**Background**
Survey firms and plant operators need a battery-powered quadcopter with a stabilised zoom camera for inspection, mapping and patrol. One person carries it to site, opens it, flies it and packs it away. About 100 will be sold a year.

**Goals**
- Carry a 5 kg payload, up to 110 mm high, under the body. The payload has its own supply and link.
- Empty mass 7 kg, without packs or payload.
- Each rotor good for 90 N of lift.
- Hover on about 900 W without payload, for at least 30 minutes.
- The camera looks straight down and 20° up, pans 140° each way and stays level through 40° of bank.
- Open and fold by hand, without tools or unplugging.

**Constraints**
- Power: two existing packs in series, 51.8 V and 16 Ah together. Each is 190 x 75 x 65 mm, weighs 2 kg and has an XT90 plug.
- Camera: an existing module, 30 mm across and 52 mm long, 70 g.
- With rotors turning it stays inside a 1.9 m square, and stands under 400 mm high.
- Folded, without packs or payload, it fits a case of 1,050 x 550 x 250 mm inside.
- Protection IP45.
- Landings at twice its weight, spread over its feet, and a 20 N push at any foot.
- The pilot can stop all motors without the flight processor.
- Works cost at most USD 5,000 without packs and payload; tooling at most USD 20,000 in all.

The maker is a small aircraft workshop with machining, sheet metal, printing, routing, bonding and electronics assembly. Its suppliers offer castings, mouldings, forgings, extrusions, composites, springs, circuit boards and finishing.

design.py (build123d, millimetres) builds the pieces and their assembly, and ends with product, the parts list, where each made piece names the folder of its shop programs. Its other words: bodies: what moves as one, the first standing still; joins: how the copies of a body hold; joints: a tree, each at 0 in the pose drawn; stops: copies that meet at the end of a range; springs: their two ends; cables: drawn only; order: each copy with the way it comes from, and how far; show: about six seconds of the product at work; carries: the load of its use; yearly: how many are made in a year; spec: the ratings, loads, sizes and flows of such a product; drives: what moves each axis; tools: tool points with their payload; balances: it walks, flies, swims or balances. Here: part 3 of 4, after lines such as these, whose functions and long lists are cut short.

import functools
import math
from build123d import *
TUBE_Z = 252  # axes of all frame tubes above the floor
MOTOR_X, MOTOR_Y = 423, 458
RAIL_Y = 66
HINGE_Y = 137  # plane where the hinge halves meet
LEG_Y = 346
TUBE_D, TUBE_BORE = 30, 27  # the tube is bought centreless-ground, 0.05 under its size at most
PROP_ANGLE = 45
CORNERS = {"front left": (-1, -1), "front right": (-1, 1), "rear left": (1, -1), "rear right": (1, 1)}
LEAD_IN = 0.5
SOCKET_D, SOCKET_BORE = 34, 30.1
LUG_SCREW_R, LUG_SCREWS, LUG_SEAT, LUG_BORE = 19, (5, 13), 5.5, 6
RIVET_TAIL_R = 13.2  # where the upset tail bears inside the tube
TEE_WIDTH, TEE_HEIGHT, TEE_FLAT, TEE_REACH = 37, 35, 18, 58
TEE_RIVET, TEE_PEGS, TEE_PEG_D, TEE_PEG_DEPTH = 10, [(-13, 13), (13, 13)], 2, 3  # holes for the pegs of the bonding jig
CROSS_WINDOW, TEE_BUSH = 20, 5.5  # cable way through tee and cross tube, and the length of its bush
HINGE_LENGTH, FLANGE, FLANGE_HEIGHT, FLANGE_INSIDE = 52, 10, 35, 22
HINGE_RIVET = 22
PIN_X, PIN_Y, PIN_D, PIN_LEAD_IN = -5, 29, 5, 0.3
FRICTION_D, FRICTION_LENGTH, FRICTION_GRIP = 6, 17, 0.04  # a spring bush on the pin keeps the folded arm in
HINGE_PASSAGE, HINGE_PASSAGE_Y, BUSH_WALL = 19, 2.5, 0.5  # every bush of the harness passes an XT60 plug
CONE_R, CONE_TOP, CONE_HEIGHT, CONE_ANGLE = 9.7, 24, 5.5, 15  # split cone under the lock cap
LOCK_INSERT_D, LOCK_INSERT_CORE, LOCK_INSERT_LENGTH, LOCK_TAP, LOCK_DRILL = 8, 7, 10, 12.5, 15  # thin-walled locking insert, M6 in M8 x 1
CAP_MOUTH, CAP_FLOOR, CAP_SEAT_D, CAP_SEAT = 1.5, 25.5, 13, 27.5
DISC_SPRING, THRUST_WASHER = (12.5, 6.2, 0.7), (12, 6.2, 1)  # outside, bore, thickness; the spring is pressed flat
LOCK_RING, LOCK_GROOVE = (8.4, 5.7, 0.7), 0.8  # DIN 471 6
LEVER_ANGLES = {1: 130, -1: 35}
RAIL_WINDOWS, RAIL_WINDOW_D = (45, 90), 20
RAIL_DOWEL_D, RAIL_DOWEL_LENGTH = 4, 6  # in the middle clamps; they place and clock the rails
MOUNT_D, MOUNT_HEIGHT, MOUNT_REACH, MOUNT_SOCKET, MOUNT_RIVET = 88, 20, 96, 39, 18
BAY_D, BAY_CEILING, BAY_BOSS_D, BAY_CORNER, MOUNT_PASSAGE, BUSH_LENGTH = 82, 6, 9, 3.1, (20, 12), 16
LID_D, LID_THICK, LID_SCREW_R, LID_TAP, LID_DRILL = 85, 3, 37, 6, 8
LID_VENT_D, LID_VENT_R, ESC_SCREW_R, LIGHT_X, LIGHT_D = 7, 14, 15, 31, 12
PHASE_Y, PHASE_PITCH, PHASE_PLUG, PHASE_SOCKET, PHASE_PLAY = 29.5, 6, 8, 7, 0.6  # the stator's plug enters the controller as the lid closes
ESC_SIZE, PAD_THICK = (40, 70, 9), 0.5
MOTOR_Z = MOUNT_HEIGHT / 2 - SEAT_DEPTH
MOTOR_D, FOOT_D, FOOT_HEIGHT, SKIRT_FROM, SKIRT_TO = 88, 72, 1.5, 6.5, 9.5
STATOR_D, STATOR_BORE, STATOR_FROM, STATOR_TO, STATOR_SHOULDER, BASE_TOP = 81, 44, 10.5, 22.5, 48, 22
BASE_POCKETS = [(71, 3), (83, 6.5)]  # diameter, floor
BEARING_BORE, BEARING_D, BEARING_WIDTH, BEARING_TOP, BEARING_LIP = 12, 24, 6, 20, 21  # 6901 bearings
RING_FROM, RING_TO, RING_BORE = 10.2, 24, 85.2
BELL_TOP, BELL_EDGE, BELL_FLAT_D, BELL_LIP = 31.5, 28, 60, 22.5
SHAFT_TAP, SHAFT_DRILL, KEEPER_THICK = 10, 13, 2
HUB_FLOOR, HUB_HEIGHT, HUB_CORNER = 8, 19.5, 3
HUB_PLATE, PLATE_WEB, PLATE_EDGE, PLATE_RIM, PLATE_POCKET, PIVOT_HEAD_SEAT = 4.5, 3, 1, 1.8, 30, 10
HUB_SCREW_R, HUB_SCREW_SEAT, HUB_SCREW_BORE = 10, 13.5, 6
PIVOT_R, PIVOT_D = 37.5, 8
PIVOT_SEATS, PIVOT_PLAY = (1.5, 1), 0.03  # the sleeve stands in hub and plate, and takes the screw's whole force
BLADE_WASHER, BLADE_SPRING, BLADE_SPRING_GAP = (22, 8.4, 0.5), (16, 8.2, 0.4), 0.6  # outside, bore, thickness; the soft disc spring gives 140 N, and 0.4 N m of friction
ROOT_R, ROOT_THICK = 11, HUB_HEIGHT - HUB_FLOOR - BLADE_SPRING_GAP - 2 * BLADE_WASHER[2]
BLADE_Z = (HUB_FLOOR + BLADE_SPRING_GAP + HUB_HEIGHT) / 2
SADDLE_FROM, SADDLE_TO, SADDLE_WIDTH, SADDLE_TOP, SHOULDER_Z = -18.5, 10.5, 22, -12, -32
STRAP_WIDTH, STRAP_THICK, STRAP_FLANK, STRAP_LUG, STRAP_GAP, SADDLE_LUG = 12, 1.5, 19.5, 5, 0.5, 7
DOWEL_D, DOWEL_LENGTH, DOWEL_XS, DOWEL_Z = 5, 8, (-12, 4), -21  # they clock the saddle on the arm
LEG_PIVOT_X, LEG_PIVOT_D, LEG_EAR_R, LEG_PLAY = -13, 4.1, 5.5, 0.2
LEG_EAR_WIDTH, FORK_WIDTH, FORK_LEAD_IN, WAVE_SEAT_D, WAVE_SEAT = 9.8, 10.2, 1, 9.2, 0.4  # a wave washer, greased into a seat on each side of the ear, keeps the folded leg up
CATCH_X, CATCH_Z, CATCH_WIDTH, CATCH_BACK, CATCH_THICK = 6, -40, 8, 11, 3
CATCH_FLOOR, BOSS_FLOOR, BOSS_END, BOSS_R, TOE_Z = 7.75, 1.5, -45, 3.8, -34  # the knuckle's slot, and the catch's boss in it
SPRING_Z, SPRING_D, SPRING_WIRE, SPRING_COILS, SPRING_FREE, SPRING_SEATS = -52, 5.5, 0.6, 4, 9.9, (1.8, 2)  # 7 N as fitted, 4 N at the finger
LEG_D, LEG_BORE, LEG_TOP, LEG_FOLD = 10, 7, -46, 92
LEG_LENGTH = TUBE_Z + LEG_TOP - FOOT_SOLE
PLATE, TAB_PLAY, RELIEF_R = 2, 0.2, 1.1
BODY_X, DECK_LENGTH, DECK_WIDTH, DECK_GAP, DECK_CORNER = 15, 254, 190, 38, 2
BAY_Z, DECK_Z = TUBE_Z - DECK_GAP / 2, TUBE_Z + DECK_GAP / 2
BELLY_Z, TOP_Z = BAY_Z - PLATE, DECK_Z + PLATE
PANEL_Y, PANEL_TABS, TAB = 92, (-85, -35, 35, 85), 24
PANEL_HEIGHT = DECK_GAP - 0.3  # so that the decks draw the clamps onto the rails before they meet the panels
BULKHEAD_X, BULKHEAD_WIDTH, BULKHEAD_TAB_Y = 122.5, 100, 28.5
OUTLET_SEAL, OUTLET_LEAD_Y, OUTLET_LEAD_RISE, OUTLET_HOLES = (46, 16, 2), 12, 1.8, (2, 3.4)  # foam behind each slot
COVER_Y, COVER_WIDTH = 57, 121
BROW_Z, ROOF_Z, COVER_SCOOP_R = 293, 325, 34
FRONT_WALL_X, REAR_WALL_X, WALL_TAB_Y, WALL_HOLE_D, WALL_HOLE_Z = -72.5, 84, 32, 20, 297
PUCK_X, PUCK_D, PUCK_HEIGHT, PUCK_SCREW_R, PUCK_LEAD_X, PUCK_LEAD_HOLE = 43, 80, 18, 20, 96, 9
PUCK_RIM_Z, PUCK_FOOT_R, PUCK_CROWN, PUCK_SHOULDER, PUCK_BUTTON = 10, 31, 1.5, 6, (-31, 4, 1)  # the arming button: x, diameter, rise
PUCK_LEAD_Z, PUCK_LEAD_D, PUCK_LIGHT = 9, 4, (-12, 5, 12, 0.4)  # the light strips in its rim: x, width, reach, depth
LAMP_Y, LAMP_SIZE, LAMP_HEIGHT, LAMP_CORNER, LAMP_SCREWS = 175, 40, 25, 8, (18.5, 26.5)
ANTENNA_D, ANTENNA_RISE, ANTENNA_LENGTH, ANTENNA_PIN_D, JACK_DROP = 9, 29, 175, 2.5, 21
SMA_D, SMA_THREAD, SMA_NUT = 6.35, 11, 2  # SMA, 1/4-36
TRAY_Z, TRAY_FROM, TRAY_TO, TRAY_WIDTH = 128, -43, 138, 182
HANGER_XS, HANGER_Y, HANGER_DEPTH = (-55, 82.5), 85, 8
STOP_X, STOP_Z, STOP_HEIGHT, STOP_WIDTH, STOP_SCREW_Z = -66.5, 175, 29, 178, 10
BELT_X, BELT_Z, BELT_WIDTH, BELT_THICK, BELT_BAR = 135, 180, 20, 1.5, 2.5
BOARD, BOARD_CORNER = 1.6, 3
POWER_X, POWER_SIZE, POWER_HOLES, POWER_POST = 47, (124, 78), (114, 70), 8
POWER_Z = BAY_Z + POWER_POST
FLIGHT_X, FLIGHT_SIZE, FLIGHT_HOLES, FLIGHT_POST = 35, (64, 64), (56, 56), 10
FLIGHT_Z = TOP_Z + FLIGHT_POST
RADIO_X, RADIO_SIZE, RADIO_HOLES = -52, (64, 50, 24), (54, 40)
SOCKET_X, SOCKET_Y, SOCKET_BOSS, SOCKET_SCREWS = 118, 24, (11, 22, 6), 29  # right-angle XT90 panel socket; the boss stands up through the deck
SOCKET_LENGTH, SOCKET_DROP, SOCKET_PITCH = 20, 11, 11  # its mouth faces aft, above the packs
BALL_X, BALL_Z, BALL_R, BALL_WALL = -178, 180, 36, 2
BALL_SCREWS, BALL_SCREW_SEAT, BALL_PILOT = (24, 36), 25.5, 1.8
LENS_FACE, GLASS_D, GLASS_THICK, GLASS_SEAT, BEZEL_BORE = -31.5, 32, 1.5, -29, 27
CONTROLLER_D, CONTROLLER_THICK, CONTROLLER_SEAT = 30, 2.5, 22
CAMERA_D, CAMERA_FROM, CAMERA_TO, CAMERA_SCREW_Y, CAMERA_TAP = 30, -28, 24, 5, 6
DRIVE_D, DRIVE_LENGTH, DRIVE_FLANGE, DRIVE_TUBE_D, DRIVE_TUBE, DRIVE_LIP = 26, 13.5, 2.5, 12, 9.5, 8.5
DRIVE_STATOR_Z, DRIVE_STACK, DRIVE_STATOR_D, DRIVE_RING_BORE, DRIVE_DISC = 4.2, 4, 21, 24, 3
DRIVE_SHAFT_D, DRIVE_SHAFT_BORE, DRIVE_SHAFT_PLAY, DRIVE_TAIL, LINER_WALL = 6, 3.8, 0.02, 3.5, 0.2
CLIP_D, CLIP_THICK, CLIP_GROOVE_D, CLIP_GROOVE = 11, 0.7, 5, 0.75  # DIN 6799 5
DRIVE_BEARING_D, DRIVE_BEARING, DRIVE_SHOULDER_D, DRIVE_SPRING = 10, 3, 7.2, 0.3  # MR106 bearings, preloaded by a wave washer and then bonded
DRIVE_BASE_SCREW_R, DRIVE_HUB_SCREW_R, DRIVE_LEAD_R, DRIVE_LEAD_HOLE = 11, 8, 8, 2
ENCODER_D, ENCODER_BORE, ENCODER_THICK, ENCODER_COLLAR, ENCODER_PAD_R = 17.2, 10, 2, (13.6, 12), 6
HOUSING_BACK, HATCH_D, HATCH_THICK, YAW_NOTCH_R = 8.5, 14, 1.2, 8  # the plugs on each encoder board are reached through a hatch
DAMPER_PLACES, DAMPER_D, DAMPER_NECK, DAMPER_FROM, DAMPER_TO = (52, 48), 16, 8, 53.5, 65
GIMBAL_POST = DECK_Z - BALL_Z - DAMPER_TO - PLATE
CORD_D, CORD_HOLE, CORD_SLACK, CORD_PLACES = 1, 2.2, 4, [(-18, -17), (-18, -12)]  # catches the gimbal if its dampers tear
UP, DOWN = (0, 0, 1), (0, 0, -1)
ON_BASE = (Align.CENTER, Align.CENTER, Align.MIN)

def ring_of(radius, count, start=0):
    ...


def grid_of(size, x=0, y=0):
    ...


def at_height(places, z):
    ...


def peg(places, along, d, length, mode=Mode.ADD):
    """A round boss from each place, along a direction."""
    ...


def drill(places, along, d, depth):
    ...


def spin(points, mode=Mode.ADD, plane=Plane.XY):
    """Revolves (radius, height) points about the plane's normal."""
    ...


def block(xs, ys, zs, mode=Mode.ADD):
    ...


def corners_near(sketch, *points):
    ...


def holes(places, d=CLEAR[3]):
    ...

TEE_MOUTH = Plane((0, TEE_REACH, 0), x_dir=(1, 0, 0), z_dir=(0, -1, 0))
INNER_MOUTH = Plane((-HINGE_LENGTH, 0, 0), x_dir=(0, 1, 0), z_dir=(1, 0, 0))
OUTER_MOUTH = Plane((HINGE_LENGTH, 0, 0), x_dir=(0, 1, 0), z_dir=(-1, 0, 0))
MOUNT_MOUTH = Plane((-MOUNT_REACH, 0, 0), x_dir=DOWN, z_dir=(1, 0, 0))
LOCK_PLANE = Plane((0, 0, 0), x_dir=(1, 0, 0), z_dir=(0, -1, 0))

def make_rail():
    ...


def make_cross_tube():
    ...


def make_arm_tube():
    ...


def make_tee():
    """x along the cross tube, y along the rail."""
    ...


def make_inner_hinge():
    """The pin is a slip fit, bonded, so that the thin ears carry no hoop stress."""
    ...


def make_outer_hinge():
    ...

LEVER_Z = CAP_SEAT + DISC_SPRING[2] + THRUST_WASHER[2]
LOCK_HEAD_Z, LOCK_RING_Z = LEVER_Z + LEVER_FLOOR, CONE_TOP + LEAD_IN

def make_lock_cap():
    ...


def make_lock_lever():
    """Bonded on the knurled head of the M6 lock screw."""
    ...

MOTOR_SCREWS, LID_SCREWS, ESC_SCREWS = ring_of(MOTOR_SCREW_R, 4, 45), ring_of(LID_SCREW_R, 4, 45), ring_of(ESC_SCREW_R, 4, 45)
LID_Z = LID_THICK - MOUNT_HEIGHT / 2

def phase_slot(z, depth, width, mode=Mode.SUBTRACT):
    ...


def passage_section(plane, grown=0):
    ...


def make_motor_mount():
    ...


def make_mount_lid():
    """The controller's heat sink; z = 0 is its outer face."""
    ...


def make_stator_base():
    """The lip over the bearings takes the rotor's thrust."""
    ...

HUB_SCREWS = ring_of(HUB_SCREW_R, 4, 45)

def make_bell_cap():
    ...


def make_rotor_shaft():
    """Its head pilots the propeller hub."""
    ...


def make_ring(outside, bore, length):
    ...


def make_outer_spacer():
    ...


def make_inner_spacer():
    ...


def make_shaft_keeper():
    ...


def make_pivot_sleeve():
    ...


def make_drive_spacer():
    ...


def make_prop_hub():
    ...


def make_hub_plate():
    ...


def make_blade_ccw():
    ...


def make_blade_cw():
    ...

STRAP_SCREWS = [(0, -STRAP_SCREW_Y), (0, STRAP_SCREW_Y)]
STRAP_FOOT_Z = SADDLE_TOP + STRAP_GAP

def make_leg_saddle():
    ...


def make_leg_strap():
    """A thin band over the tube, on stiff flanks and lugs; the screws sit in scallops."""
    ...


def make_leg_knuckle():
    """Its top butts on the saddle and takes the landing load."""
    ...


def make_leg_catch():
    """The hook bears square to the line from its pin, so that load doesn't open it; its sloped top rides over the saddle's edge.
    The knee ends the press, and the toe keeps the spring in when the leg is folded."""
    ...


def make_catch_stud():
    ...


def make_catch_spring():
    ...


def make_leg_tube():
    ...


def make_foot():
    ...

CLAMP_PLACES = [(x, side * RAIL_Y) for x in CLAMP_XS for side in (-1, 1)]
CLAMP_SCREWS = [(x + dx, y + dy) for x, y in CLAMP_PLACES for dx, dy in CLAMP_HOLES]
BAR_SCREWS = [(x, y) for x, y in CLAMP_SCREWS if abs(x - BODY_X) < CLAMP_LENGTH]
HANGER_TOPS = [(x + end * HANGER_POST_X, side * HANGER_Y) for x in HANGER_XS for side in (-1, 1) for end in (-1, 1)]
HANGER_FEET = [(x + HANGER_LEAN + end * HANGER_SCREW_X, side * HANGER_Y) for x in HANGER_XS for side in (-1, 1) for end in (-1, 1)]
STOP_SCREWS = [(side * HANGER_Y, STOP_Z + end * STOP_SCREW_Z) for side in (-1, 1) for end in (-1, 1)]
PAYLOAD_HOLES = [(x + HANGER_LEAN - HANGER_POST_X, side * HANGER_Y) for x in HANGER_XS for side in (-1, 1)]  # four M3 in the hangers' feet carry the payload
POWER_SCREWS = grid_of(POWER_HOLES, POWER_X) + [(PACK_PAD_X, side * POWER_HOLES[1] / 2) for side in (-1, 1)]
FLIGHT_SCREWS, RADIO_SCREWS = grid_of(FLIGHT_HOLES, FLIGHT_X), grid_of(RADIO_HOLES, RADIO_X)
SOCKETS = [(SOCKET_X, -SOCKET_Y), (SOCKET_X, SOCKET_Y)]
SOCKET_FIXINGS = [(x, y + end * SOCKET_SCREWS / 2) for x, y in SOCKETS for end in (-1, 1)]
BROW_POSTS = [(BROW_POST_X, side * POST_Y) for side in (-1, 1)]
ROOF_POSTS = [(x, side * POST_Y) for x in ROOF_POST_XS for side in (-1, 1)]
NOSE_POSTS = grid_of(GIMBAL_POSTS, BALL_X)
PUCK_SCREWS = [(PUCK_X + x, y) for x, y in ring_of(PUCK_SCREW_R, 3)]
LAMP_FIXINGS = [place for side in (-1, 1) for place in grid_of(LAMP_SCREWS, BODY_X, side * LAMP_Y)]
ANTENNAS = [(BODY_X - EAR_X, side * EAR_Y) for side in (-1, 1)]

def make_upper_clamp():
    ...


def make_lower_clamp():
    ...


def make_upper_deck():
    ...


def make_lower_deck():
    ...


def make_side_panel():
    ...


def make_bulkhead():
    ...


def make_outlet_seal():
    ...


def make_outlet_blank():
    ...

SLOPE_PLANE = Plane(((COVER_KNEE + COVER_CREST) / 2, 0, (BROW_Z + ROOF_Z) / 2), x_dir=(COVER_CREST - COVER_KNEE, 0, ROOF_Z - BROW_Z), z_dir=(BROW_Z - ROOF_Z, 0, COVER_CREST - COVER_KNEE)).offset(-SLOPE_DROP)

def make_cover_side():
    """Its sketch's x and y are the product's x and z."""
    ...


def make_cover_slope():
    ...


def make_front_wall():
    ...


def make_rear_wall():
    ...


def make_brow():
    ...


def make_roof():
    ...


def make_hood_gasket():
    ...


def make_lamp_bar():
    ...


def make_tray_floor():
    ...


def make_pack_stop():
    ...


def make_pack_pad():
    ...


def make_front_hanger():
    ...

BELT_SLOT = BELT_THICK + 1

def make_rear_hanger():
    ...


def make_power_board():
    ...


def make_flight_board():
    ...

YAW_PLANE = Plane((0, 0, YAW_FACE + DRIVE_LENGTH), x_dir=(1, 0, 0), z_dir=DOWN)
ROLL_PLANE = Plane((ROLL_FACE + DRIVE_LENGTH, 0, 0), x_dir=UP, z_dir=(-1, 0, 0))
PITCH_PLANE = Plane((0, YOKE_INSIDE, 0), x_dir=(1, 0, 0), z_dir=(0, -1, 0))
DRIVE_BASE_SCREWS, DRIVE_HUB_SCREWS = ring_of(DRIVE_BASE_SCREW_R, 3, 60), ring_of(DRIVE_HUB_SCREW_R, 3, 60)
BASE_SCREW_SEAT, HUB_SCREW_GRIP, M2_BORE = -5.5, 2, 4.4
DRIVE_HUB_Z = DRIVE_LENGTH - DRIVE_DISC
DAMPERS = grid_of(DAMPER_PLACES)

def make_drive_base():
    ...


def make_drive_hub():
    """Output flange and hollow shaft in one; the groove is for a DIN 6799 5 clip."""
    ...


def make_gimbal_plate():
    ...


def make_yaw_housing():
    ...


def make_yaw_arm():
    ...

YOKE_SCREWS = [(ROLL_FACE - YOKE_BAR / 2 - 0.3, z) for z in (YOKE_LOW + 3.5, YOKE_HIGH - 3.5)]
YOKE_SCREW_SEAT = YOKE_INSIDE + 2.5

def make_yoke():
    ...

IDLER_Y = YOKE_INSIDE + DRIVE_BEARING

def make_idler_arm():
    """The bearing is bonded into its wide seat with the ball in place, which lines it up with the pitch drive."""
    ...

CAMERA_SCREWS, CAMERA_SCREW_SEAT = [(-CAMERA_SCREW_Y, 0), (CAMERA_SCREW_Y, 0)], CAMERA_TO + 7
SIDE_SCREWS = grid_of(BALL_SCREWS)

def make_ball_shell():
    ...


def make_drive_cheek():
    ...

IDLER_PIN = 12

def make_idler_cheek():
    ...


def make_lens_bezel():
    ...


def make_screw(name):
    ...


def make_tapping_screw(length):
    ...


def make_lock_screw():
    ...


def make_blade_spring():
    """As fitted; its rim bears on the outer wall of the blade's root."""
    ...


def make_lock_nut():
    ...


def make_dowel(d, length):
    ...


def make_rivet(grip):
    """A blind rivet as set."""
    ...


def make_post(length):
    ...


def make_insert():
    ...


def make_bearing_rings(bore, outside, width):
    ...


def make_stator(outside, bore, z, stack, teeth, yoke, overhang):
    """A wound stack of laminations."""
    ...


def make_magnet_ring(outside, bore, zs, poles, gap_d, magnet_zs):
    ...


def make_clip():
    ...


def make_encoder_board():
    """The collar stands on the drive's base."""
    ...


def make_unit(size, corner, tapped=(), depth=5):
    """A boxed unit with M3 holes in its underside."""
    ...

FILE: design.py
def make_speed_controller():
    with BuildPart() as controller:
        add(make_unit(ESC_SIZE, 4, ESC_SCREWS, 6))
        phase_slot(ESC_SIZE[2], -PHASE_SOCKET, PHASE_SOCKET)
    return controller.part


def make_phase_plug():
    """In the motor's heights; its flange lies on the floor of the stator base, and its nose floats into line."""
    floor, shoulder = BASE_POCKETS[0][1], LID_Z + PAD_THICK + ESC_SIZE[2] + LEAD_IN - MOTOR_Z
    with BuildPart() as plug:
        phase_slot(floor, 1, PHASE_PLUG + 1.5, Mode.ADD)
        phase_slot(shoulder, floor - shoulder, PHASE_PLUG, Mode.ADD)
        phase_slot(shoulder, LEAD_IN - PHASE_SOCKET, PHASE_SOCKET - PHASE_PLAY, Mode.ADD)
        chamfer(plug.edges().group_by(Axis.Z)[0], 1)
    return plug.part


def make_thermal_pad():
    with BuildPart() as pad:
        with BuildSketch():
            RectangleRounded(*ESC_SIZE[:2], 4)
            holes(ESC_SCREWS)
        extrude(amount=PAD_THICK)
    return pad.part


def make_nav_light():
    with BuildPart() as light:
        spin([(0, 0), (LIGHT_D / 2 - 0.05, 0), (LIGHT_D / 2 - 0.05, LID_THICK), (LIGHT_D / 2 + 1, LID_THICK), (LIGHT_D / 2 + 1, LID_THICK + 5), (0, LID_THICK + 5)])
    return light.part


def make_pack_socket():
    """z = 0 is the face that bears under the deck; the mouth faces +x."""
    width, length, height = SOCKET_BOSS
    mouth = SOCKET_LENGTH - width / 2
    with BuildPart() as socket:
        with BuildSketch():
            RectangleRounded(width, length, 2)
        extrude(amount=height)
        with BuildSketch():
            RectangleRounded(width, SOCKET_SCREWS + 6, 3)
        extrude(amount=-5)
        block((-width / 2, mouth), (-length / 2, length / 2), (-SOCKET_DROP, 0))
        drill([(0, side * SOCKET_SCREWS / 2, 0) for side in (-1, 1)], DOWN, 3, 5)
        drill([(mouth, side * SOCKET_PITCH / 2, -SOCKET_DROP / 2) for side in (-1, 1)], (-1, 0, 0), 4.5, 10)
    return socket.part


def make_grommet():
    """Lines a window in a rail; the origin is on the rail's axis."""
    with BuildPart() as grommet:
        peg([(0, 0, 0)], (0, 1, 0), RAIL_WINDOW_D + 3, TUBE_D)
        drill([(-RAIL_WINDOW_D, 0, 0)], (1, 0, 0), TUBE_D, 2 * RAIL_WINDOW_D)
        peg([(0, 0, 0)], (0, 1, 0), RAIL_WINDOW_D, TUBE_D)
        with BuildSketch(Plane.YZ) as shell:
            Circle(TUBE_D / 2 + 1)
            Circle(TUBE_BORE / 2 - BUSH_WALL, mode=Mode.SUBTRACT)
        extrude(shell.sketch, RAIL_WINDOW_D, both=True, mode=Mode.INTERSECT)
        drill([(0, 0, 0)], (0, 1, 0), RAIL_WINDOW_D - 2 * BUSH_WALL, TUBE_D)
    return grommet.part


def make_bush(d, length):
    """Lines a cable way; z = 0 is the floor of the tube's socket."""
    r, bore = d / 2, d / 2 - BUSH_WALL
    with BuildPart() as bush:
        spin([(bore, -1), (r + 1, -1), (r + 1, 0), (r, 0), (r, length), (bore, length)])
    return bush.part


def make_cable_bush():
    """Lines the oval passage of a motor mount; z = 0 is the floor of the tube's socket."""
    with BuildPart() as bush:
        extrude(passage_section(Plane.XY, 1), -1)
        extrude(passage_section(Plane.XY), BUSH_LENGTH)
        extrude(passage_section(Plane.XY, -BUSH_WALL), BUSH_LENGTH, both=True, mode=Mode.SUBTRACT)
    return bush.part


def make_wall_grommet():
    """Its membrane closes round the receiver's lead."""
    r, lead, half = WALL_HOLE_D / 2, PUCK_LEAD_D / 2, PLATE / 2
    side = [(lead, BUSH_WALL), (r - 2, BUSH_WALL), (r - 1, half + 1), (r + 1, half + 1), (r + 1, half), (r, half)]
    with BuildPart() as grommet:
        spin([*side, *[(x, -z) for x, z in side[::-1]]])
    return grommet.part


def receiver_body(inset=0, mode=Mode.ADD):
    r, top = PUCK_D / 2 - inset, PUCK_HEIGHT - inset
    with BuildSketch(Plane.XZ) as section:
        with BuildLine():
            Polyline((0, top), (0, 0), (PUCK_FOOT_R, 0))
            TangentArc((r, PUCK_RIM_Z), (PUCK_FOOT_R, 0), tangent=(0, -1))
            Line((r, PUCK_RIM_Z), (r, top - PUCK_CROWN))
            TangentArc((0, top), (r, top - PUCK_CROWN), tangent=(1, 0))
        make_face()
        fillet(corners_near(section, (r, top - PUCK_CROWN)), PUCK_SHOULDER - inset)
    revolve(section.sketch, Axis.Z, mode=mode)


def make_receiver():
    r, (x, width, reach, depth), (button_x, button_d, button_rise) = PUCK_D / 2, PUCK_LIGHT, PUCK_BUTTON
    with BuildPart() as strip:
        for side in (-1, 1):
            block((x - width / 2, x + width / 2), (side * r, side * (r - reach)), (PUCK_RIM_Z, PUCK_HEIGHT))
        receiver_body(depth, Mode.SUBTRACT)
    with BuildPart() as puck:
        receiver_body()
        add(strip.part, mode=Mode.SUBTRACT)
        peg([(button_x, 0, PUCK_RIM_Z)], UP, button_d, PUCK_HEIGHT + button_rise - PUCK_RIM_Z)
        peg([(r - 4, 0, PUCK_LEAD_Z)], (1, 0, 0), 6, 5)
        drill(at_height(ring_of(PUCK_SCREW_R, 3), 0), UP, 3, 5)
    return puck.part


def make_lamp():
    """It hangs from z = 0."""
    with BuildPart() as lamp:
        with BuildSketch() as plan:
            Rectangle(LAMP_SIZE, LAMP_SIZE)
            chamfer(plan.vertices(), LAMP_CORNER - 2)
        extrude(amount=-LAMP_HEIGHT)
        chamfer(lamp.edges().group_by(Axis.Z)[0], 1)
        drill([(0, 0, -LAMP_HEIGHT)], UP, LAMP_SIZE - 10, 1)
        block((-LAMP_SIZE / 2 - 3, LAMP_SIZE / 2 + 3), (-8, 8), (-14, -8))  # switch and charging port
        drill(at_height(grid_of(LAMP_SCREWS), 0), DOWN, 3, 6)
    return lamp.part


def make_antenna_jack():
    """SMA bulkhead jack; z = 0 is the face that bears under the deck."""
    with BuildPart() as jack:
        spin([(0, -JACK_DROP), (1.6, -JACK_DROP), (2.6, -6), (3, -6), (3, -3), (0, -3)])
        with BuildSketch():
            RegularPolygon(4.5, 6, major_radius=False)
        extrude(amount=-3)
        peg([(0, 0, 0)], UP, SMA_D, SMA_THREAD)
    return jack.part


def make_jack_nut():
    with BuildPart() as nut:
        with BuildSketch():
            RegularPolygon(4, 6, major_radius=False)
            holes([(0, 0)], SMA_D)
        extrude(amount=SMA_NUT)
    return nut.part


def make_antenna():
    """Screwed on its jack, and folded aft at the elbow."""
    r = ANTENNA_D / 2
    with BuildPart() as antenna:
        spin([(0, 0), (r + 0.5, 0), (r + 0.5, 7), (r, 8), (r, ANTENNA_RISE - 2), (0, ANTENNA_RISE - 2)])
        spin([(0, -r), (r, -r), (r + 0.3, 0.6 * ANTENNA_LENGTH), (2.5, ANTENNA_LENGTH - 1), (1.5, ANTENNA_LENGTH), (0, ANTENNA_LENGTH)], plane=Plane((0, 0, ANTENNA_RISE - 1), x_dir=UP, z_dir=(1, 0, 0)))
        peg([(0, -r - 0.3, ANTENNA_RISE - 1)], (0, 1, 0), ANTENNA_PIN_D, ANTENNA_D + 0.6)
        drill([(0, 0, 0)], UP, SMA_D, 8)
    return antenna.part


def make_pack_belt():
    """Looped round the bars of the two rear hangers."""
    span = 2 * HANGER_Y + HANGER_DEPTH
    with BuildPart() as belt:
        with BuildSketch():
            RectangleRounded(BELT_BAR + 2 * BELT_THICK, span + 2 * BELT_THICK, BELT_THICK)
            Rectangle(BELT_BAR, span, mode=Mode.SUBTRACT)
            with Locations((BELT_BAR / 2 + 1.5 * BELT_THICK, span / 4 - 8)):
                Rectangle(BELT_THICK, span / 2)
        extrude(amount=BELT_WIDTH / 2, both=True)
    return belt.part


def make_damper():
    neck, lip, high = DAMPER_NECK / 2, DAMPER_NECK / 2 + 1.2, DAMPER_TO - DAMPER_FROM
    with BuildPart() as damper:
        with BuildSketch(Plane.XZ):
            with BuildLine():
                Polyline((lip, 0), (neck, 0), (neck, -PLATE), (lip, -PLATE), (neck, -PLATE - 2), (2, -PLATE - 2), (2, high + PLATE + 2), (neck, high + PLATE + 2), (lip, high + PLATE), (neck, high + PLATE), (neck, high), (lip, high))
                ThreePointArc((lip, high), (DAMPER_D / 2, high / 2), (lip, 0))
            make_face()
        revolve(axis=Axis.Z)
    return damper.part


def make_safety_cord():
    """Looped through the yaw housing's flange and the gimbal plate. A drop of silicone under the flange keeps its slack above the plate, clear of the yaw arm."""
    (x, y0), (_, y1) = CORD_PLACES
    low, high = DAMPER_FROM - PLATE, DAMPER_TO + PLATE + CORD_SLACK
    with BuildPart() as cord:
        with BuildSketch(Plane.YZ.offset(x)):
            with Locations(((y0 + y1) / 2, (low + high) / 2)):
                RectangleRounded(y1 - y0 + CORD_D, high - low + 2 * CORD_D, CORD_D)
                Rectangle(y1 - y0 - CORD_D, high - low, mode=Mode.SUBTRACT)
        extrude(amount=CORD_D / 2, both=True)
    return cord.part


def make_camera():
    with BuildPart() as camera:
        r = CAMERA_D / 2
        spin([(0, CAMERA_FROM + 3), (6, CAMERA_FROM + 4), (7, CAMERA_FROM + 4), (r - 2, CAMERA_FROM), (r, CAMERA_FROM), (r, CAMERA_TO), (0, CAMERA_TO)], plane=Plane.YZ)
        drill([(CAMERA_TO, y, z) for y, z in CAMERA_SCREWS], (-1, 0, 0), 2, CAMERA_TAP)
    return camera.part


def make_disc(d, thick):
    with BuildPart() as disc:
        Cylinder(d / 2, thick, align=ON_BASE)
    return disc.part


# ================================================================ places
def facing(origin, way):
    return Location(Plane(origin, z_dir=way))


def on(frames, *places):
    """Each place in each frame, frame by frame."""
    return [frame * place for frame in frames for place in places]


def from_above(places, z):
    return [Pos(x, y, z) for x, y in places]


def from_below(places, z):
    return [facing((x, y, z), DOWN) for x, y in places]


def upright(y):
    """A frame on each arm's axis, x outward."""
    return [Location(Plane((sx * MOTOR_X, sy * y, TUBE_Z), x_dir=(0, sy, 0), z_dir=UP)) for sx, sy in CORNERS.values()]


def inward(y):
    """The same, turned over where that brings y toward the body."""
    return [Location(Plane((sx * MOTOR_X, sy * y, TUBE_Z), x_dir=(0, sy, 0), z_dir=(0, 0, sx * sy))) for sx, sy in CORNERS.values()]


def lug_screws(mouth):
    return [Location(mouth) * facing((LUG_SCREW_R, LUG_SEAT, z), (0, 1, 0)) for z in LUG_SCREWS]


def socket_rivets(mouth, depth):
    return [Location(mouth) * facing((0, side * SOCKET_D / 2, depth), (0, side, 0)) for side in (-1, 1)]


def both_sides(x, y, z):
    return [facing((x, side * y, z), (0, side, 0)) for side in (-1, 1)]


TEES, HINGES, MOUNTS, LEGS = inward(RAIL_Y), inward(HINGE_Y), upright(MOTOR_Y), upright(LEG_Y)
MOTORS = on(MOUNTS, Pos(0, 0, MOTOR_Z))
LIDS = on(MOUNTS, Pos(0, 0, -MOUNT_HEIGHT / 2))

LOCKS = [frame * Location(LOCK_PLANE) * Rot(0, 0, -LEVER_ANGLES[sx * sy]) for frame, (sx, sy) in zip(HINGES, CORNERS.values())]
# Diagonal rotors turn the same way, so that yaw can be steered: each rear propeller is of the other hand than the one ahead of it
HANDS = [-sx * sy for sx, sy in CORNERS.values()]
PROPS = [Pos(sx * MOTOR_X, sy * MOTOR_Y, TUBE_Z + MOTOR_Z + BELL_TOP) * Rot(0, 0, hand * PROP_ANGLE) for (sx, sy), hand in zip(CORNERS.values(), HANDS)]
BELLS = on(PROPS, Pos(0, 0, -BELL_TOP))
BLADE_ROOTS = [Rot(0, 0, angle) * Pos(PIVOT_R, 0, BLADE_Z) for angle in (0, 180)]
ROOTS = on(PROPS, *BLADE_ROOTS)
GIMBAL = Pos(BALL_X, 0, BALL_Z)
DRIVES = on([GIMBAL], Location(YAW_PLANE), Location(ROLL_PLANE), Location(PITCH_PLANE))
RAILS = [Pos(0, -RAIL_Y, TUBE_Z), Pos(0, RAIL_Y, TUBE_Z) * Rot(180, 0, 0)]
FLAT_XZ = lambda y: Location(Plane.XZ.offset(-y - PLATE / 2))
FLAT_YZ = lambda x: Location(Plane.YZ.offset(x - PLATE / 2))
BULKHEADS = [Pos(BODY_X, 0, BAY_Z + PANEL_HEIGHT / 2) * FLAT_YZ(side * BULKHEAD_X) for side in (-1, 1)]
HANGERS = [[Pos(x, side * HANGER_Y, 0) for side in (-1, 1)] for x in HANGER_XS]

PLACES = {
    "Lower deck": [Pos(0, 0, BELLY_Z)],
    "Upper deck": [Pos(0, 0, DECK_Z)],
    "Side panel": [Pos(BODY_X, 0, BAY_Z + PANEL_HEIGHT / 2) * FLAT_XZ(side * PANEL_Y) for side in (-1, 1)],
    "Bulkhead": BULKHEADS,
    "Outlet seal": [BULKHEADS[0] * Pos(0, 0, PLATE)],
    "Outlet blank": [BULKHEADS[1] * Pos(0, 0, -OUTLET_SEAL[2])],
    "Lower clamp": [Pos(x, y, TUBE_Z) * Rot(180, 0, 0) for x, y in CLAMP_PLACES],
    "Upper clamp": [Pos(x, y, TUBE_Z) * Rot(0, 0, 180 * (y < 0)) for x, y in CLAMP_PLACES],
    "Clamp screw": from_above(CLAMP_SCREWS, TOP_Z),
    "Deck screw": from_below([place for place in CLAMP_SCREWS if place not in BAR_SCREWS], BELLY_Z) + from_below(BAR_SCREWS, BELLY_Z - PLATE),
    "Rail": RAILS,
    "Rail dowel": [Pos(BODY_X, side * RAIL_Y, BAY_Z) for side in (-1, 1)],
    "Grommet": on(RAILS, *[Pos(x, 0, 0) for x in RAIL_WINDOWS]),
    "Cross tube": [Pos(side * MOTOR_X, 0, TUBE_Z) * Rot(0, 0, side * 90) for side in (-1, 1)],
    "Tee": TEES,
    "Tee bush": on(TEES, facing((0, TEE_FLAT, 0), (0, -1, 0))),
    "Tee rivet": on(TEES, *[facing((0, 0, side * TEE_HEIGHT / 2), (0, 0, side)) for side in (-1, 1)]),
    "Inner hinge": HINGES,
    "Outer hinge": HINGES,
    "Hinge bush": on(HINGES, *[facing((side * FLANGE, HINGE_PASSAGE_Y, 0), (-side, 0, 0)) for side in (-1, 1)]),
    "Hinge pin": on(HINGES, Pos(PIN_X, PIN_Y, -FLANGE_HEIGHT / 2)),
    "Friction bush": on(HINGES, Pos(PIN_X, PIN_Y, -FRICTION_LENGTH / 2)),
    "Lock insert": on(LOCKS, Pos(0, 0, CONE_TOP - LEAD_IN - LOCK_INSERT_LENGTH)),
    "Lock cap": LOCKS,
    "Lock spring": on(LOCKS, Pos(0, 0, CAP_SEAT)),
    "Lock washer": on(LOCKS, Pos(0, 0, CAP_SEAT + DISC_SPRING[2])),
    "Lock lever": on(LOCKS, Pos(0, 0, LEVER_Z)),
    "Lock screw": on(LOCKS, Pos(0, 0, LOCK_HEAD_Z)),
    "Lock ring": on(LOCKS, Pos(0, 0, LOCK_RING_Z)),
    "Lug screw": [place for tee, hinge, mount in zip(TEES, HINGES, MOUNTS) for place in on([tee], *lug_screws(TEE_MOUTH)) + on([hinge], *lug_screws(INNER_MOUTH), *lug_screws(OUTER_MOUTH)) + on([mount], *lug_screws(MOUNT_MOUTH))],
    "Socket rivet": [place for tee, hinge, mount in zip(TEES, HINGES, MOUNTS) for place in on([tee], *socket_rivets(TEE_MOUTH, TEE_RIVET)) + on([hinge], *socket_rivets(INNER_MOUTH, HINGE_RIVET), *socket_rivets(OUTER_MOUTH, HINGE_RIVET)) + on([mount], *socket_rivets(MOUNT_MOUTH, MOUNT_RIVET))],
    "Arm tube": upright(HINGE_Y + FLANGE),
    "Motor mount": MOUNTS,
    "Cable bush": on(MOUNTS, Location(Plane.YZ.offset(MOUNT_SOCKET - MOUNT_REACH))),
    "Mount lid": LIDS,
    "Lid screw": on(LIDS, *from_below(LID_SCREWS + ESC_SCREWS, 0.05)),
    "Thermal pad": on(LIDS, Pos(0, 0, LID_THICK)),
    "Speed controller": on(LIDS, Pos(0, 0, LID_THICK + PAD_THICK)),
    "Navigation light": on(LIDS, Pos(LIGHT_X, 0, 0)),
    "Stator base": MOTORS,
    "Motor screw": on(MOUNTS, *from_below(MOTOR_SCREWS, BAY_CEILING)),
    "Motor stator": MOTORS,
    "Phase plug": MOTORS,
    "Bearing outer ring": on(MOTORS, Pos(0, 0, BEARING_TOP - BEARING_WIDTH), Pos()),
    "Bearing inner ring": on(MOTORS, Pos(0, 0, BEARING_TOP - BEARING_WIDTH), Pos()),
    "Outer spacer": on(MOTORS, Pos(0, 0, BEARING_WIDTH)),
    "Inner spacer": on(MOTORS, Pos(0, 0, BEARING_WIDTH)),
    "Magnet ring": BELLS,
    "Bell cap": BELLS,
    "Rotor shaft": BELLS,
    "Shaft keeper": on(MOTORS, Pos(0, 0, -KEEPER_THICK)),
    "Shaft screw": on(MOTORS, facing((0, 0, -KEEPER_THICK), DOWN)),
    "Prop hub": PROPS,
    "Hub plate": on(PROPS, Pos(0, 0, HUB_HEIGHT)),
    "Hub screw": on(PROPS, *from_above(HUB_SCREWS, HUB_SCREW_SEAT)),
    "Pivot sleeve": on(ROOTS, Pos(0, 0, HUB_FLOOR - PIVOT_SEATS[0] - BLADE_Z)),
    "Pivot screw": on(ROOTS, Pos(0, 0, HUB_HEIGHT + PLATE_WEB - BLADE_Z)),
    "Blade spring": on(ROOTS, Pos(0, 0, HUB_FLOOR - BLADE_Z)),
    "Blade washer": on(ROOTS, Pos(0, 0, -ROOT_THICK / 2 - BLADE_WASHER[2]), Pos(0, 0, ROOT_THICK / 2)),
    "Blade CW": on([prop for prop, hand in zip(PROPS, HANDS) if hand < 0], *BLADE_ROOTS),
    "Blade CCW": on([prop for prop, hand in zip(PROPS, HANDS) if hand > 0], *BLADE_ROOTS),
    "Leg saddle": LEGS,
    "Saddle dowel": on(LEGS, *[Pos(x, 0, DOWEL_Z) for x in DOWEL_XS]),
    "Leg strap": LEGS,
    "Strap screw": on(LEGS, *from_above(STRAP_SCREWS, STRAP_FOOT_Z + STRAP_LUG)),
    "Wave washer": on(LEGS, *both_sides(LEG_PIVOT_X, LEG_EAR_WIDTH / 2 - WAVE_SEAT, SHOULDER_Z)),
    "Leg knuckle": LEGS,
    "Leg washer": on(LEGS, *both_sides(LEG_PIVOT_X, SADDLE_WIDTH / 2, SHOULDER_Z)),
    "Leg bolt": on(LEGS, both_sides(LEG_PIVOT_X, SADDLE_WIDTH / 2 + 0.8, SHOULDER_Z)[0]),
    "Leg nut": on(LEGS, both_sides(LEG_PIVOT_X, SADDLE_WIDTH / 2 + 0.8, SHOULDER_Z)[1]),
    "Leg catch": LEGS,
    "Catch stud": on(LEGS, *both_sides(CATCH_X, SADDLE_WIDTH / 2, CATCH_Z)),
    "Catch spring": on(LEGS, facing((CATCH_FLOOR - SPRING_SEATS[0], 0, SPRING_Z), (1, 0, 0))),
    "Leg tube": on(LEGS, Pos(0, 0, LEG_TOP - LEG_LENGTH)),
    "Foot": on(LEGS, Pos(0, 0, -TUBE_Z)),
    "Cover side": [FLAT_XZ(side * COVER_Y) for side in (-1, 1)],
    "Cover slope": [Location(SLOPE_PLANE.offset(-PLATE / 2))],
    "Front wall": [FLAT_YZ(FRONT_WALL_X)],
    "Rear wall": [FLAT_YZ(REAR_WALL_X)],
    "Wall grommet": [facing((REAR_WALL_X, 0, WALL_HOLE_Z), (1, 0, 0))],
    "Hood gasket": [Pos(0, 0, TOP_Z)],
    "Brow": [Pos(0, 0, BROW_Z)],
    "Roof": [Pos(0, 0, ROOF_Z)],
    "Brow post": from_above(BROW_POSTS, TOP_Z),
    "Roof post": from_above(ROOF_POSTS, TOP_Z),
    "Gimbal post": from_above(NOSE_POSTS, DECK_Z - GIMBAL_POST),
    "Post screw": from_below(BROW_POSTS + ROOF_POSTS, DECK_Z) + from_below(NOSE_POSTS, BALL_Z + DAMPER_TO) + from_above(BROW_POSTS, BROW_Z + PLATE) + from_above(ROOF_POSTS, ROOF_Z + PLATE) + from_above(NOSE_POSTS, TOP_Z),
    "Satellite receiver": [Pos(PUCK_X, 0, ROOF_Z + PLATE)],
    "Receiver screw": from_below(PUCK_SCREWS, ROOF_Z),
    "Lamp bar": [Pos(0, 0, BELLY_Z - PLATE)],
    "Lamp": [Pos(BODY_X, side * LAMP_Y, BELLY_Z - PLATE) for side in (-1, 1)],
    "Lamp washer": from_above(LAMP_FIXINGS, BELLY_Z),
    "Lamp screw": from_above(LAMP_FIXINGS, BELLY_Z + 0.8),
    "Antenna jack": from_above(ANTENNAS, BELLY_Z),
    "Jack nut": from_above(ANTENNAS, BAY_Z),
    "Antenna": from_above(ANTENNAS, BAY_Z + SMA_NUT),
    "Front hanger": HANGERS[0],
    "Rear hanger": HANGERS[1],
    "Hanger insert": from_above(HANGER_TOPS, BELLY_Z) + from_below(HANGER_FEET, TRAY_Z) + [facing((STOP_X, y, z), (-1, 0, 0)) for y, z in STOP_SCREWS] + from_below(PAYLOAD_HOLES, TRAY_Z),
    "Hanger screw": from_above(HANGER_TOPS, BAY_Z) + from_below(HANGER_FEET, TRAY_Z - PLATE) + [facing((STOP_X - PLATE, y, z), (-1, 0, 0)) for y, z in STOP_SCREWS],
    "Tray floor": [Pos(0, 0, TRAY_Z - PLATE)],
    "Pack stop": [FLAT_YZ(STOP_X - PLATE / 2)],
    "Pack pad": [Location(Plane.YZ.offset(STOP_X))],
    "Pack belt": [Pos(BELT_X + BELT_SLOT + BELT_BAR / 2, 0, BELT_Z)],
    "Pack socket": from_above(SOCKETS, BELLY_Z),
    "Radio": [Pos(RADIO_X, 0, BAY_Z)],
    "Unit screw": from_above(SOCKET_FIXINGS, BAY_Z) + from_below(RADIO_SCREWS, BELLY_Z),
    "Power board": [Pos(POWER_X, 0, POWER_Z)],
    "Power post": from_above(POWER_SCREWS, BAY_Z),
    "Flight board": [Pos(FLIGHT_X, 0, FLIGHT_Z)],
    "Flight post": from_above(FLIGHT_SCREWS, TOP_Z),
    "Board screw": from_below(POWER_SCREWS, BELLY_Z) + from_above(POWER_SCREWS, POWER_Z + BOARD) + from_below(FLIGHT_SCREWS, DECK_Z) + from_above(FLIGHT_SCREWS, FLIGHT_Z + BOARD),
    "Gimbal plate": [GIMBAL * Pos(0, 0, DAMPER_TO)],
    "Damper": on([GIMBAL], *from_above(DAMPERS, DAMPER_FROM)),
    "Safety cord": [GIMBAL],
    "Yaw housing": [GIMBAL],
    "Yaw arm": [GIMBAL],
    "Yoke": [GIMBAL],
    "Idler arm": [GIMBAL],
    "Yoke screw": on([GIMBAL], *[facing((x, -YOKE_SCREW_SEAT, z), (0, -1, 0)) for x, z in YOKE_SCREWS]),
    "Ball shell": [GIMBAL],
    "Drive cheek": [GIMBAL],
    "Idler cheek": [GIMBAL],
    "Cheek screw": on([GIMBAL], *[facing((x, side * BALL_SCREW_SEAT, z), (0, side, 0)) for side in (1, -1) for x, z in SIDE_SCREWS]),
    "Idler pin": [GIMBAL * facing((0, -IDLER_Y, 0), (0, 1, 0))],
    "Camera": [GIMBAL],
    "Camera screw": on([GIMBAL], *[facing((CAMERA_SCREW_SEAT, y, z), (1, 0, 0)) for y, z in CAMERA_SCREWS]),
    "Lens window": [GIMBAL * facing((GLASS_SEAT, 0, 0), (-1, 0, 0))],
    "Lens bezel": [GIMBAL * facing((LENS_FACE, 0, 0), (1, 0, 0))],
    "Gimbal controller": [GIMBAL * facing((0, -CONTROLLER_SEAT, 0), (0, 1, 0))],
    "Drive base": DRIVES,
    "Drive stator": DRIVES,
    "Drive magnet ring": DRIVES,
    "Drive hub": DRIVES,
    "Lead sleeve": on(DRIVES, Pos(DRIVE_LEAD_R, 0, 0)),
    "Shaft liner": on(DRIVES, Pos(0, 0, -DRIVE_TAIL)),
    "Drive spacer": on(DRIVES, Pos(0, 0, DRIVE_BEARING)),
    "Drive bearing outer ring": on(DRIVES, Pos(0, 0, DRIVE_LIP - DRIVE_BEARING), Pos()) + [GIMBAL * facing((0, -IDLER_Y, 0), (0, 1, 0))],
    "Drive bearing inner ring": on(DRIVES, Pos(0, 0, DRIVE_LIP - DRIVE_BEARING), Pos()) + [GIMBAL * facing((0, -IDLER_Y, 0), (0, 1, 0))],
    "Drive spring": on(DRIVES, Pos(0, 0, -DRIVE_SPRING)),
    "Drive clip": on(DRIVES, Pos(0, 0, -DRIVE_SPRING - CLIP_THICK)),
    "Encoder magnet": on(DRIVES, Pos(0, 0, 0.3 - DRIVE_TAIL)),
    "Encoder board": on(DRIVES, Pos(0, 0, -DRIVE_TAIL)),
    "Hatch plug": on(DRIVES, Pos(0, 0, -HOUSING_BACK)),
    "Drive base screw": on(DRIVES, *from_below(DRIVE_BASE_SCREWS, BASE_SCREW_SEAT)),
    "Drive hub screw": on(DRIVES, *from_above(DRIVE_HUB_SCREWS, DRIVE_LENGTH + HUB_SCREW_GRIP)),
}

# Every screw in a metal thread is set with threadlocker, the shaft and pivot screws with the high-strength grade; the arm locks run in locking inserts
SCREWS = {
    "Clamp screw": "ISO7380 M3x30", "Deck screw": "ISO7380 M3x10", "Pivot screw": "ISO7380 M5x22", "Lug screw": "ISO4762 M3x12",
    "Lid screw": "ISO10642 M3x8", "Motor screw": "ISO7380 M4x10", "Shaft screw": "ISO7380 M5x10", "Hub screw": "ISO4762 M3x20",
    "Strap screw": "ISO4762 M3x12", "Leg bolt": "ISO7380 M4x30", "Post screw": "ISO7380 M3x8", "Receiver screw": "ISO7380 M3x6",
    "Lamp screw": "ISO7380 M3x8", "Hanger screw": "ISO7380 M3x6", "Unit screw": "ISO7380 M3x6", "Board screw": "ISO7380 M3x5",
    "Camera screw": "ISO4762 M2x12", "Drive base screw": "ISO4762 M2x8", "Drive hub screw": "ISO4762 M2x5",
}


def placed(name, shape=None):
    shape = shape or make_screw(SCREWS[name])
    return [place * shape for place in PLACES[name]]


if __name__ == "__main__":
    bearing_inner, bearing_outer = make_bearing_rings(BEARING_BORE, BEARING_D, BEARING_WIDTH)
    small_inner, small_outer = make_bearing_rings(DRIVE_SHAFT_D, DRIVE_BEARING_D, DRIVE_BEARING)
    assembly = Compound(children=[
        *placed("Lower deck", make_lower_deck()),  # Lower deck
        *placed("Upper deck", make_upper_deck()),  # Upper deck
        *placed("Side panel", make_side_panel()),  # Side panel
        *placed("Bulkhead", make_bulkhead()),  # Bulkhead
        *placed("Outlet seal", make_outlet_seal()),  # Outlet seal
        *placed("Outlet blank", make_outlet_blank()),  # Outlet blank
        *placed("Lower clamp", make_lower_clamp()),  # Lower clamp
        *placed("Upper clamp", make_upper_clamp()),  # Upper clamp
        *placed("Clamp screw"),  # Clamp screw
        *placed("Deck screw"),  # Deck screw
        *placed("Rail", make_rail()),  # Rail
        *placed("Rail dowel", make_dowel(RAIL_DOWEL_D, RAIL_DOWEL_LENGTH)),  # Rail dowel
        *placed("Grommet", make_grommet()),  # Grommet
        *placed("Cross tube", make_cross_tube()),  # Cross tube
        *placed("Tee", make_tee()),  # Tee
        *placed("Tee bush", make_bush(CROSS_WINDOW, TEE_BUSH)),  # Tee bush
        *placed("Tee rivet", make_rivet(TEE_HEIGHT / 2 - RIVET_TAIL_R)),  # Tee rivet
        *placed("Inner hinge", make_inner_hinge()),  # Inner hinge
        *placed("Outer hinge", make_outer_hinge()),  # Outer hinge
        *placed("Hinge bush", make_bush(HINGE_PASSAGE, FLANGE - 0.1)),  # Hinge bush
        *placed("Hinge pin", make_dowel(PIN_D, FLANGE_HEIGHT)),  # Hinge pin
        *placed("Friction bush", make_ring(FRICTION_D, PIN_D - FRICTION_GRIP, FRICTION_LENGTH)),  # Friction bush
        *placed("Lock insert", make_ring(LOCK_INSERT_D, 6, LOCK_INSERT_LENGTH)),  # Lock insert
        *placed("Lock cap", make_lock_cap()),  # Lock cap
        *placed("Lock spring", make_ring(*DISC_SPRING)),  # Lock spring
        *placed("Lock washer", make_ring(*THRUST_WASHER)),  # Lock washer
        *placed("Lock lever", make_lock_lever()),  # Lock lever
        *placed("Lock screw", make_lock_screw()),  # Lock screw
        *placed("Lock ring", make_ring(*LOCK_RING)),  # Lock ring
        *placed("Lug screw"),  # Lug screw
        *placed("Socket rivet", make_rivet(SOCKET_D / 2 - RIVET_TAIL_R)),  # Socket rivet
        *placed("Arm tube", make_arm_tube()),  # Arm tube
        *placed("Motor mount", make_motor_mount()),  # Motor mount
        *placed("Cable bush", make_cable_bush()),  # Cable bush
        *placed("Mount lid", make_mount_lid()),  # Mount lid
        *placed("Lid screw"),  # Lid screw
        *placed("Thermal pad", make_thermal_pad()),  # Thermal pad
        *placed("Speed controller", make_speed_controller()),  # Speed controller
        *placed("Navigation light", make_nav_light()),  # Navigation light
        *placed("Stator base", make_stator_base()),  # Stator base
        *placed("Motor screw"),  # Motor screw
        *placed("Motor stator", make_stator(STATOR_D, STATOR_BORE, STATOR_FROM, STATOR_TO - STATOR_FROM, 36, 54, 2.2)),  # Motor stator
        *placed("Phase plug", make_phase_plug()),  # Phase plug
        *placed("Bearing outer ring", bearing_outer),  # Bearing outer ring
        *placed("Bearing inner ring", bearing_inner),  # Bearing inner ring
        *placed("Outer spacer", make_outer_spacer()),  # Outer spacer
        *placed("Inner spacer", make_inner_spacer()),  # Inner spacer
        *placed("Magnet ring", make_magnet_ring(MOTOR_D, RING_BORE, (RING_FROM, RING_TO), 42, STATOR_D + 0.8, (STATOR_FROM, STATOR_TO))),  # Magnet ring
        *placed("Bell cap", make_bell_cap()),  # Bell cap
        *placed("Rotor shaft", make_rotor_shaft()),  # Rotor shaft
        *placed("Shaft keeper", make_shaft_keeper()),  # Shaft keeper
        *placed("Shaft screw"),  # Shaft screw
        *placed("Prop hub", make_prop_hub()),  # Prop hub
        *placed("Hub plate", make_hub_plate()),  # Hub plate
        *placed("Hub screw"),  # Hub screw
        *placed("Pivot sleeve", make_pivot_sleeve()),  # Pivot sleeve
        *placed("Pivot screw"),  # Pivot screw
        *placed("Blade spring", make_blade_spring()),  # Blade spring
        *placed("Blade washer", make_ring(*BLADE_WASHER)),  # Blade washer
        *placed("Blade CW", make_blade_cw()),  # Blade CW
        *placed("Blade CCW", make_blade_ccw()),  # Blade CCW
        *placed("Leg saddle", make_leg_saddle()),  # Leg saddle
        *placed("Saddle dowel", make_dowel(DOWEL_D, DOWEL_LENGTH)),  # Saddle dowel
        *placed("Leg strap", make_leg_strap()),  # Leg strap
        *placed("Strap screw"),  # Strap screw
        *placed("Wave washer", make_ring(9, 4.3, 0.5)),  # Wave washer
        *placed("Leg knuckle", make_leg_knuckle()),  # Leg knuckle
        *placed("Leg washer", make_ring(9, 4.3, 0.8)),  # Leg washer
        *placed("Leg bolt"),  # Leg bolt
        *placed("Leg nut", make_lock_nut()),  # Leg nut
        *placed("Leg catch", make_leg_catch()),  # Leg catch
        *placed("Catch stud", make_catch_stud()),  # Catch stud
        *placed("Catch spring", make_catch_spring()),  # Catch spring
        *placed("Leg tube", make_leg_tube()),  # Leg tube
        *placed("Foot", make_foot()),  # Foot
        *placed("Cover side", make_cover_side()),  # Cover side
        *placed("Cover slope", make_cover_slope()),  # Cover slope
        *placed("Front wall", make_front_wall()),  # Front wall
        *placed("Rear wall", make_rear_wall()),  # Rear wall
        *placed("Wall grommet", make_wall_grommet()),  # Wall grommet
        *placed("Hood gasket", make_hood_gasket()),  # Hood gasket
        *placed("Brow", make_brow()),  # Brow
        *placed("Roof", make_roof()),  # Roof
        *placed("Brow post", make_post(BROW_Z - TOP_Z)),  # Brow post
        *placed("Roof post", make_post(ROOF_Z - TOP_Z)),  # Roof post
        *placed("Gimbal post", make_post(GIMBAL_POST)),  # Gimbal post
        *placed("Post screw"),  # Post screw
        *placed("Satellite receiver", make_receiver()),  # Satellite receiver
        *placed("Receiver screw"),  # Receiver screw
        *placed("Lamp bar", make_lamp_bar()),  # Lamp bar
        *placed("Lamp", make_lamp()),  # Lamp
        *placed("Lamp washer", make_ring(12, 3.2, 0.8)),  # Lamp washer
        *placed("Lamp screw"),  # Lamp screw
        *placed("Antenna jack", make_antenna_jack()),  # Antenna jack
        *placed("Jack nut", make_jack_nut()),  # Jack nut
        *placed("Antenna", make_antenna()),  # Antenna
        *placed("Front hanger", make_front_hanger()),  # Front hanger
        *placed("Rear hanger", make_rear_hanger()),  # Rear hanger
        *placed("Hanger insert", make_insert()),  # Hanger insert
        *placed("Hanger screw"),  # Hanger screw
        *placed("Tray floor", make_tray_floor()),  # Tray floor
        *placed("Pack stop", make_pack_stop()),  # Pack stop
        *placed("Pack pad", make_pack_pad()),  # Pack pad
        *placed("Pack belt", make_pack_belt()),  # Pack belt
        *placed("Pack socket", make_pack_socket()),  # Pack socket
        *placed("Radio", make_unit(RADIO_SIZE, 3, grid_of(RADIO_HOLES))),  # Radio
        *placed("Unit screw"),  # Unit screw
        *placed("Power board", make_power_board()),  # Power board
        *placed("Power post", make_post(POWER_POST)),  # Power post
        *placed("Flight board", make_flight_board()),  # Flight board
        *placed("Flight post", make_post(FLIGHT_POST)),  # Flight post
        *placed("Board screw"),  # Board screw
        *placed("Gimbal plate", make_gimbal_plate()),  # Gimbal plate
        *placed("Damper", make_damper()),  # Damper
        *placed("Safety cord", make_safety_cord()),  # Safety cord
        *placed("Yaw housing", make_yaw_housing()),  # Yaw housing
        *placed("Yaw arm", make_yaw_arm()),  # Yaw arm
        *placed("Yoke", make_yoke()),  # Yoke
        *placed("Idler arm", make_idler_arm()),  # Idler arm
        *placed("Yoke screw", make_tapping_screw(9.5)),  # Yoke screw
        *placed("Ball shell", make_ball_shell()),  # Ball shell
        *placed("Drive cheek", make_drive_cheek()),  # Drive cheek
        *placed("Idler cheek", make_idler_cheek()),  # Idler cheek
        *placed("Cheek screw", make_tapping_screw(6.5)),  # Cheek screw
        *placed("Idler pin", make_dowel(DRIVE_SHAFT_D, IDLER_PIN)),  # Idler pin
        *placed("Camera", make_camera()),  # Camera
        *placed("Camera screw"),  # Camera screw
        *placed("Lens window", make_disc(GLASS_D, GLASS_THICK)),  # Lens window
        *placed("Lens bezel", make_lens_bezel()),  # Lens bezel
        *placed("Gimbal controller", make_disc(CONTROLLER_D, CONTROLLER_THICK)),  # Gimbal controller
        *placed("Drive base", make_drive_base()),  # Drive base
        *placed("Drive stator", make_stator(DRIVE_STATOR_D, DRIVE_TUBE_D, DRIVE_STATOR_Z, DRIVE_STACK, 12, 14.6, 1)),  # Drive stator
        *placed("Drive magnet ring", make_magnet_ring(DRIVE_D, DRIVE_RING_BORE, (DRIVE_STATOR_Z - 1, DRIVE_HUB_Z), 14, DRIVE_STATOR_D + 0.6, (DRIVE_STATOR_Z, DRIVE_STATOR_Z + DRIVE_STACK))),  # Drive magnet ring
        *placed("Drive hub", make_drive_hub()),  # Drive hub
        *placed("Lead sleeve", make_ring(DRIVE_LEAD_HOLE, DRIVE_LEAD_HOLE - 0.3, DRIVE_FLANGE)),  # Lead sleeve
        *placed("Shaft liner", make_ring(DRIVE_SHAFT_BORE, DRIVE_SHAFT_BORE - 2 * LINER_WALL, DRIVE_TAIL + DRIVE_LENGTH)),  # Shaft liner
        *placed("Drive spacer", make_drive_spacer()),  # Drive spacer
        *placed("Drive bearing outer ring", small_outer),  # Drive bearing outer ring
        *placed("Drive bearing inner ring", small_inner),  # Drive bearing inner ring
        *placed("Drive spring", make_ring(DRIVE_SHOULDER_D, DRIVE_SHAFT_D + 0.1, DRIVE_SPRING)),  # Drive spring
        *placed("Drive clip", make_clip()),  # Drive clip
        *placed("Encoder magnet", make_ring(9, DRIVE_SHAFT_D + 0.05, ENCODER_THICK)),  # Encoder magnet

        *placed("Encoder board", make_encoder_board()),  # Encoder board
        *placed("Hatch plug", make_disc(HATCH_D, HATCH_THICK)),  # Hatch plug
        *placed("Drive base screw"),  # Drive base screw
        *placed("Drive hub screw"),  # Drive hub screw
    ])


# ================================================================ product
def every(*names):
    return [f"{name}-{i + 1}" for name in names for i in range(len(PLACES[name]))]


def some(name, *numbers):
    return [f"{name}-{i}" for i in numbers]


def span(name, first, last):
    return some(name, *range(first, last + 1))


def share(name, k, parts=4):
    """The copies that belong to corner (or gimbal drive) k, counted from 0."""
    count = len(PLACES[name]) // parts
    return span(name, k * count + 1, (k + 1) * count)


def one(name, k):
    return f"{name}-{k + 1}"


def spot(frame, *point):
    return [round(v, 3) for v in (frame * Pos(*point)).position]


def way(frame, *direction):
    return [round(v, 6) for v in (frame * Pos(*direction)).position - frame.position]


def made(name, material, finish):
    return {name: {"folder": name.lower().replace(" ", "_"), "material": material, "finish": finish}}


def bought(name, what, finish, material=None, grams=None, **more):
    return {name: {"bought": what, "finish": finish, **({"material": material} if material else {}), **({"grams": grams} if grams else {}), **more}}


def thread(d, start, end, male=False):
    return {"male": male, "d": d, "pitch": {2: 0.4, 3: 0.5, 6: 1, LOCK_INSERT_D: 1, SMA_D: 0.706}[d], "from": list(start), "to": list(end)}


def tapped(places, depth):
    return [thread(3, (x, y, 0), (x, y, depth)) for x, y in places]


CARBON, ANODISED, NYLON, BLACK_STEEL = "#48484a plastic", "#3a3a3c anodised aluminium", "#3c3c3e plastic", "blackened steel"
PIECES = {}
for name in ("Lower deck", "Upper deck", "Side panel", "Bulkhead", "Cover side", "Cover slope", "Front wall", "Rear wall", "Brow", "Roof", "Lamp bar", "Tray floor", "Pack stop", "Gimbal plate", "Rail", "Cross tube", "Arm tube"):
    PIECES |= made(name, "phenolic laminate", CARBON)
for name in ("Lower clamp", "Upper clamp", "Tee", "Lock lever", "Motor mount", "Mount lid", "Stator base", "Bell cap", "Leg saddle", "Drive base", "Drive hub"):
    PIECES |= made(name, "aluminium 6061-T6", ANODISED)
for name in ("Inner hinge", "Outer hinge", "Lock cap", "Prop hub", "Hub plate", "Leg strap", "Leg knuckle", "Leg tube"):
    PIECES |= made(name, "aluminium 7075-T6", ANODISED)
for name in ("Outer spacer", "Inner spacer", "Shaft keeper", "Drive spacer"):
    PIECES |= made(name, "aluminium 6061-T6", "aluminium")
for name in ("Front hanger", "Rear hanger", "Yaw housing", "Yaw arm", "Yoke", "Idler arm", "Ball shell", "Drive cheek", "Idler cheek", "Lens bezel"):
    PIECES |= made(name, "PA12", NYLON)
for name in ("Hood gasket", "Outlet seal", "Outlet blank", "Pack pad"):
    PIECES |= made(name, "foam", "black foam")  # closed-cell EPDM, self-adhesive on one side
for name in ("Blade CW", "Blade CCW"):
    PIECES |= made(name, "PA6-GF30", "#464648 plastic")
for name, size in SCREWS.items():
    PIECES |= bought(name, size, "stainless steel" if name in ("Lamp screw", "Pivot screw", "Leg bolt") else BLACK_STEEL)
for name, length in (("Brow post", BROW_Z - TOP_Z), ("Roof post", ROOF_Z - TOP_Z), ("Gimbal post", GIMBAL_POST), ("Power post", POWER_POST)):
    PIECES |= bought(name, f"round aluminium spacer M3 x {length:g}, tapped both ends", ANODISED, "aluminium 6061-T6", threads=tapped([(0, 0)], length))
ROTOR_MOTOR, GIMBAL_MOTOR = "frameless brushless motor 8112, 36 slots 42 poles, 100 rpm/V, 58.8 V 1500 W", "frameless brushless gimbal motor 2104, 12 slots 14 poles, 12 V 4 W"
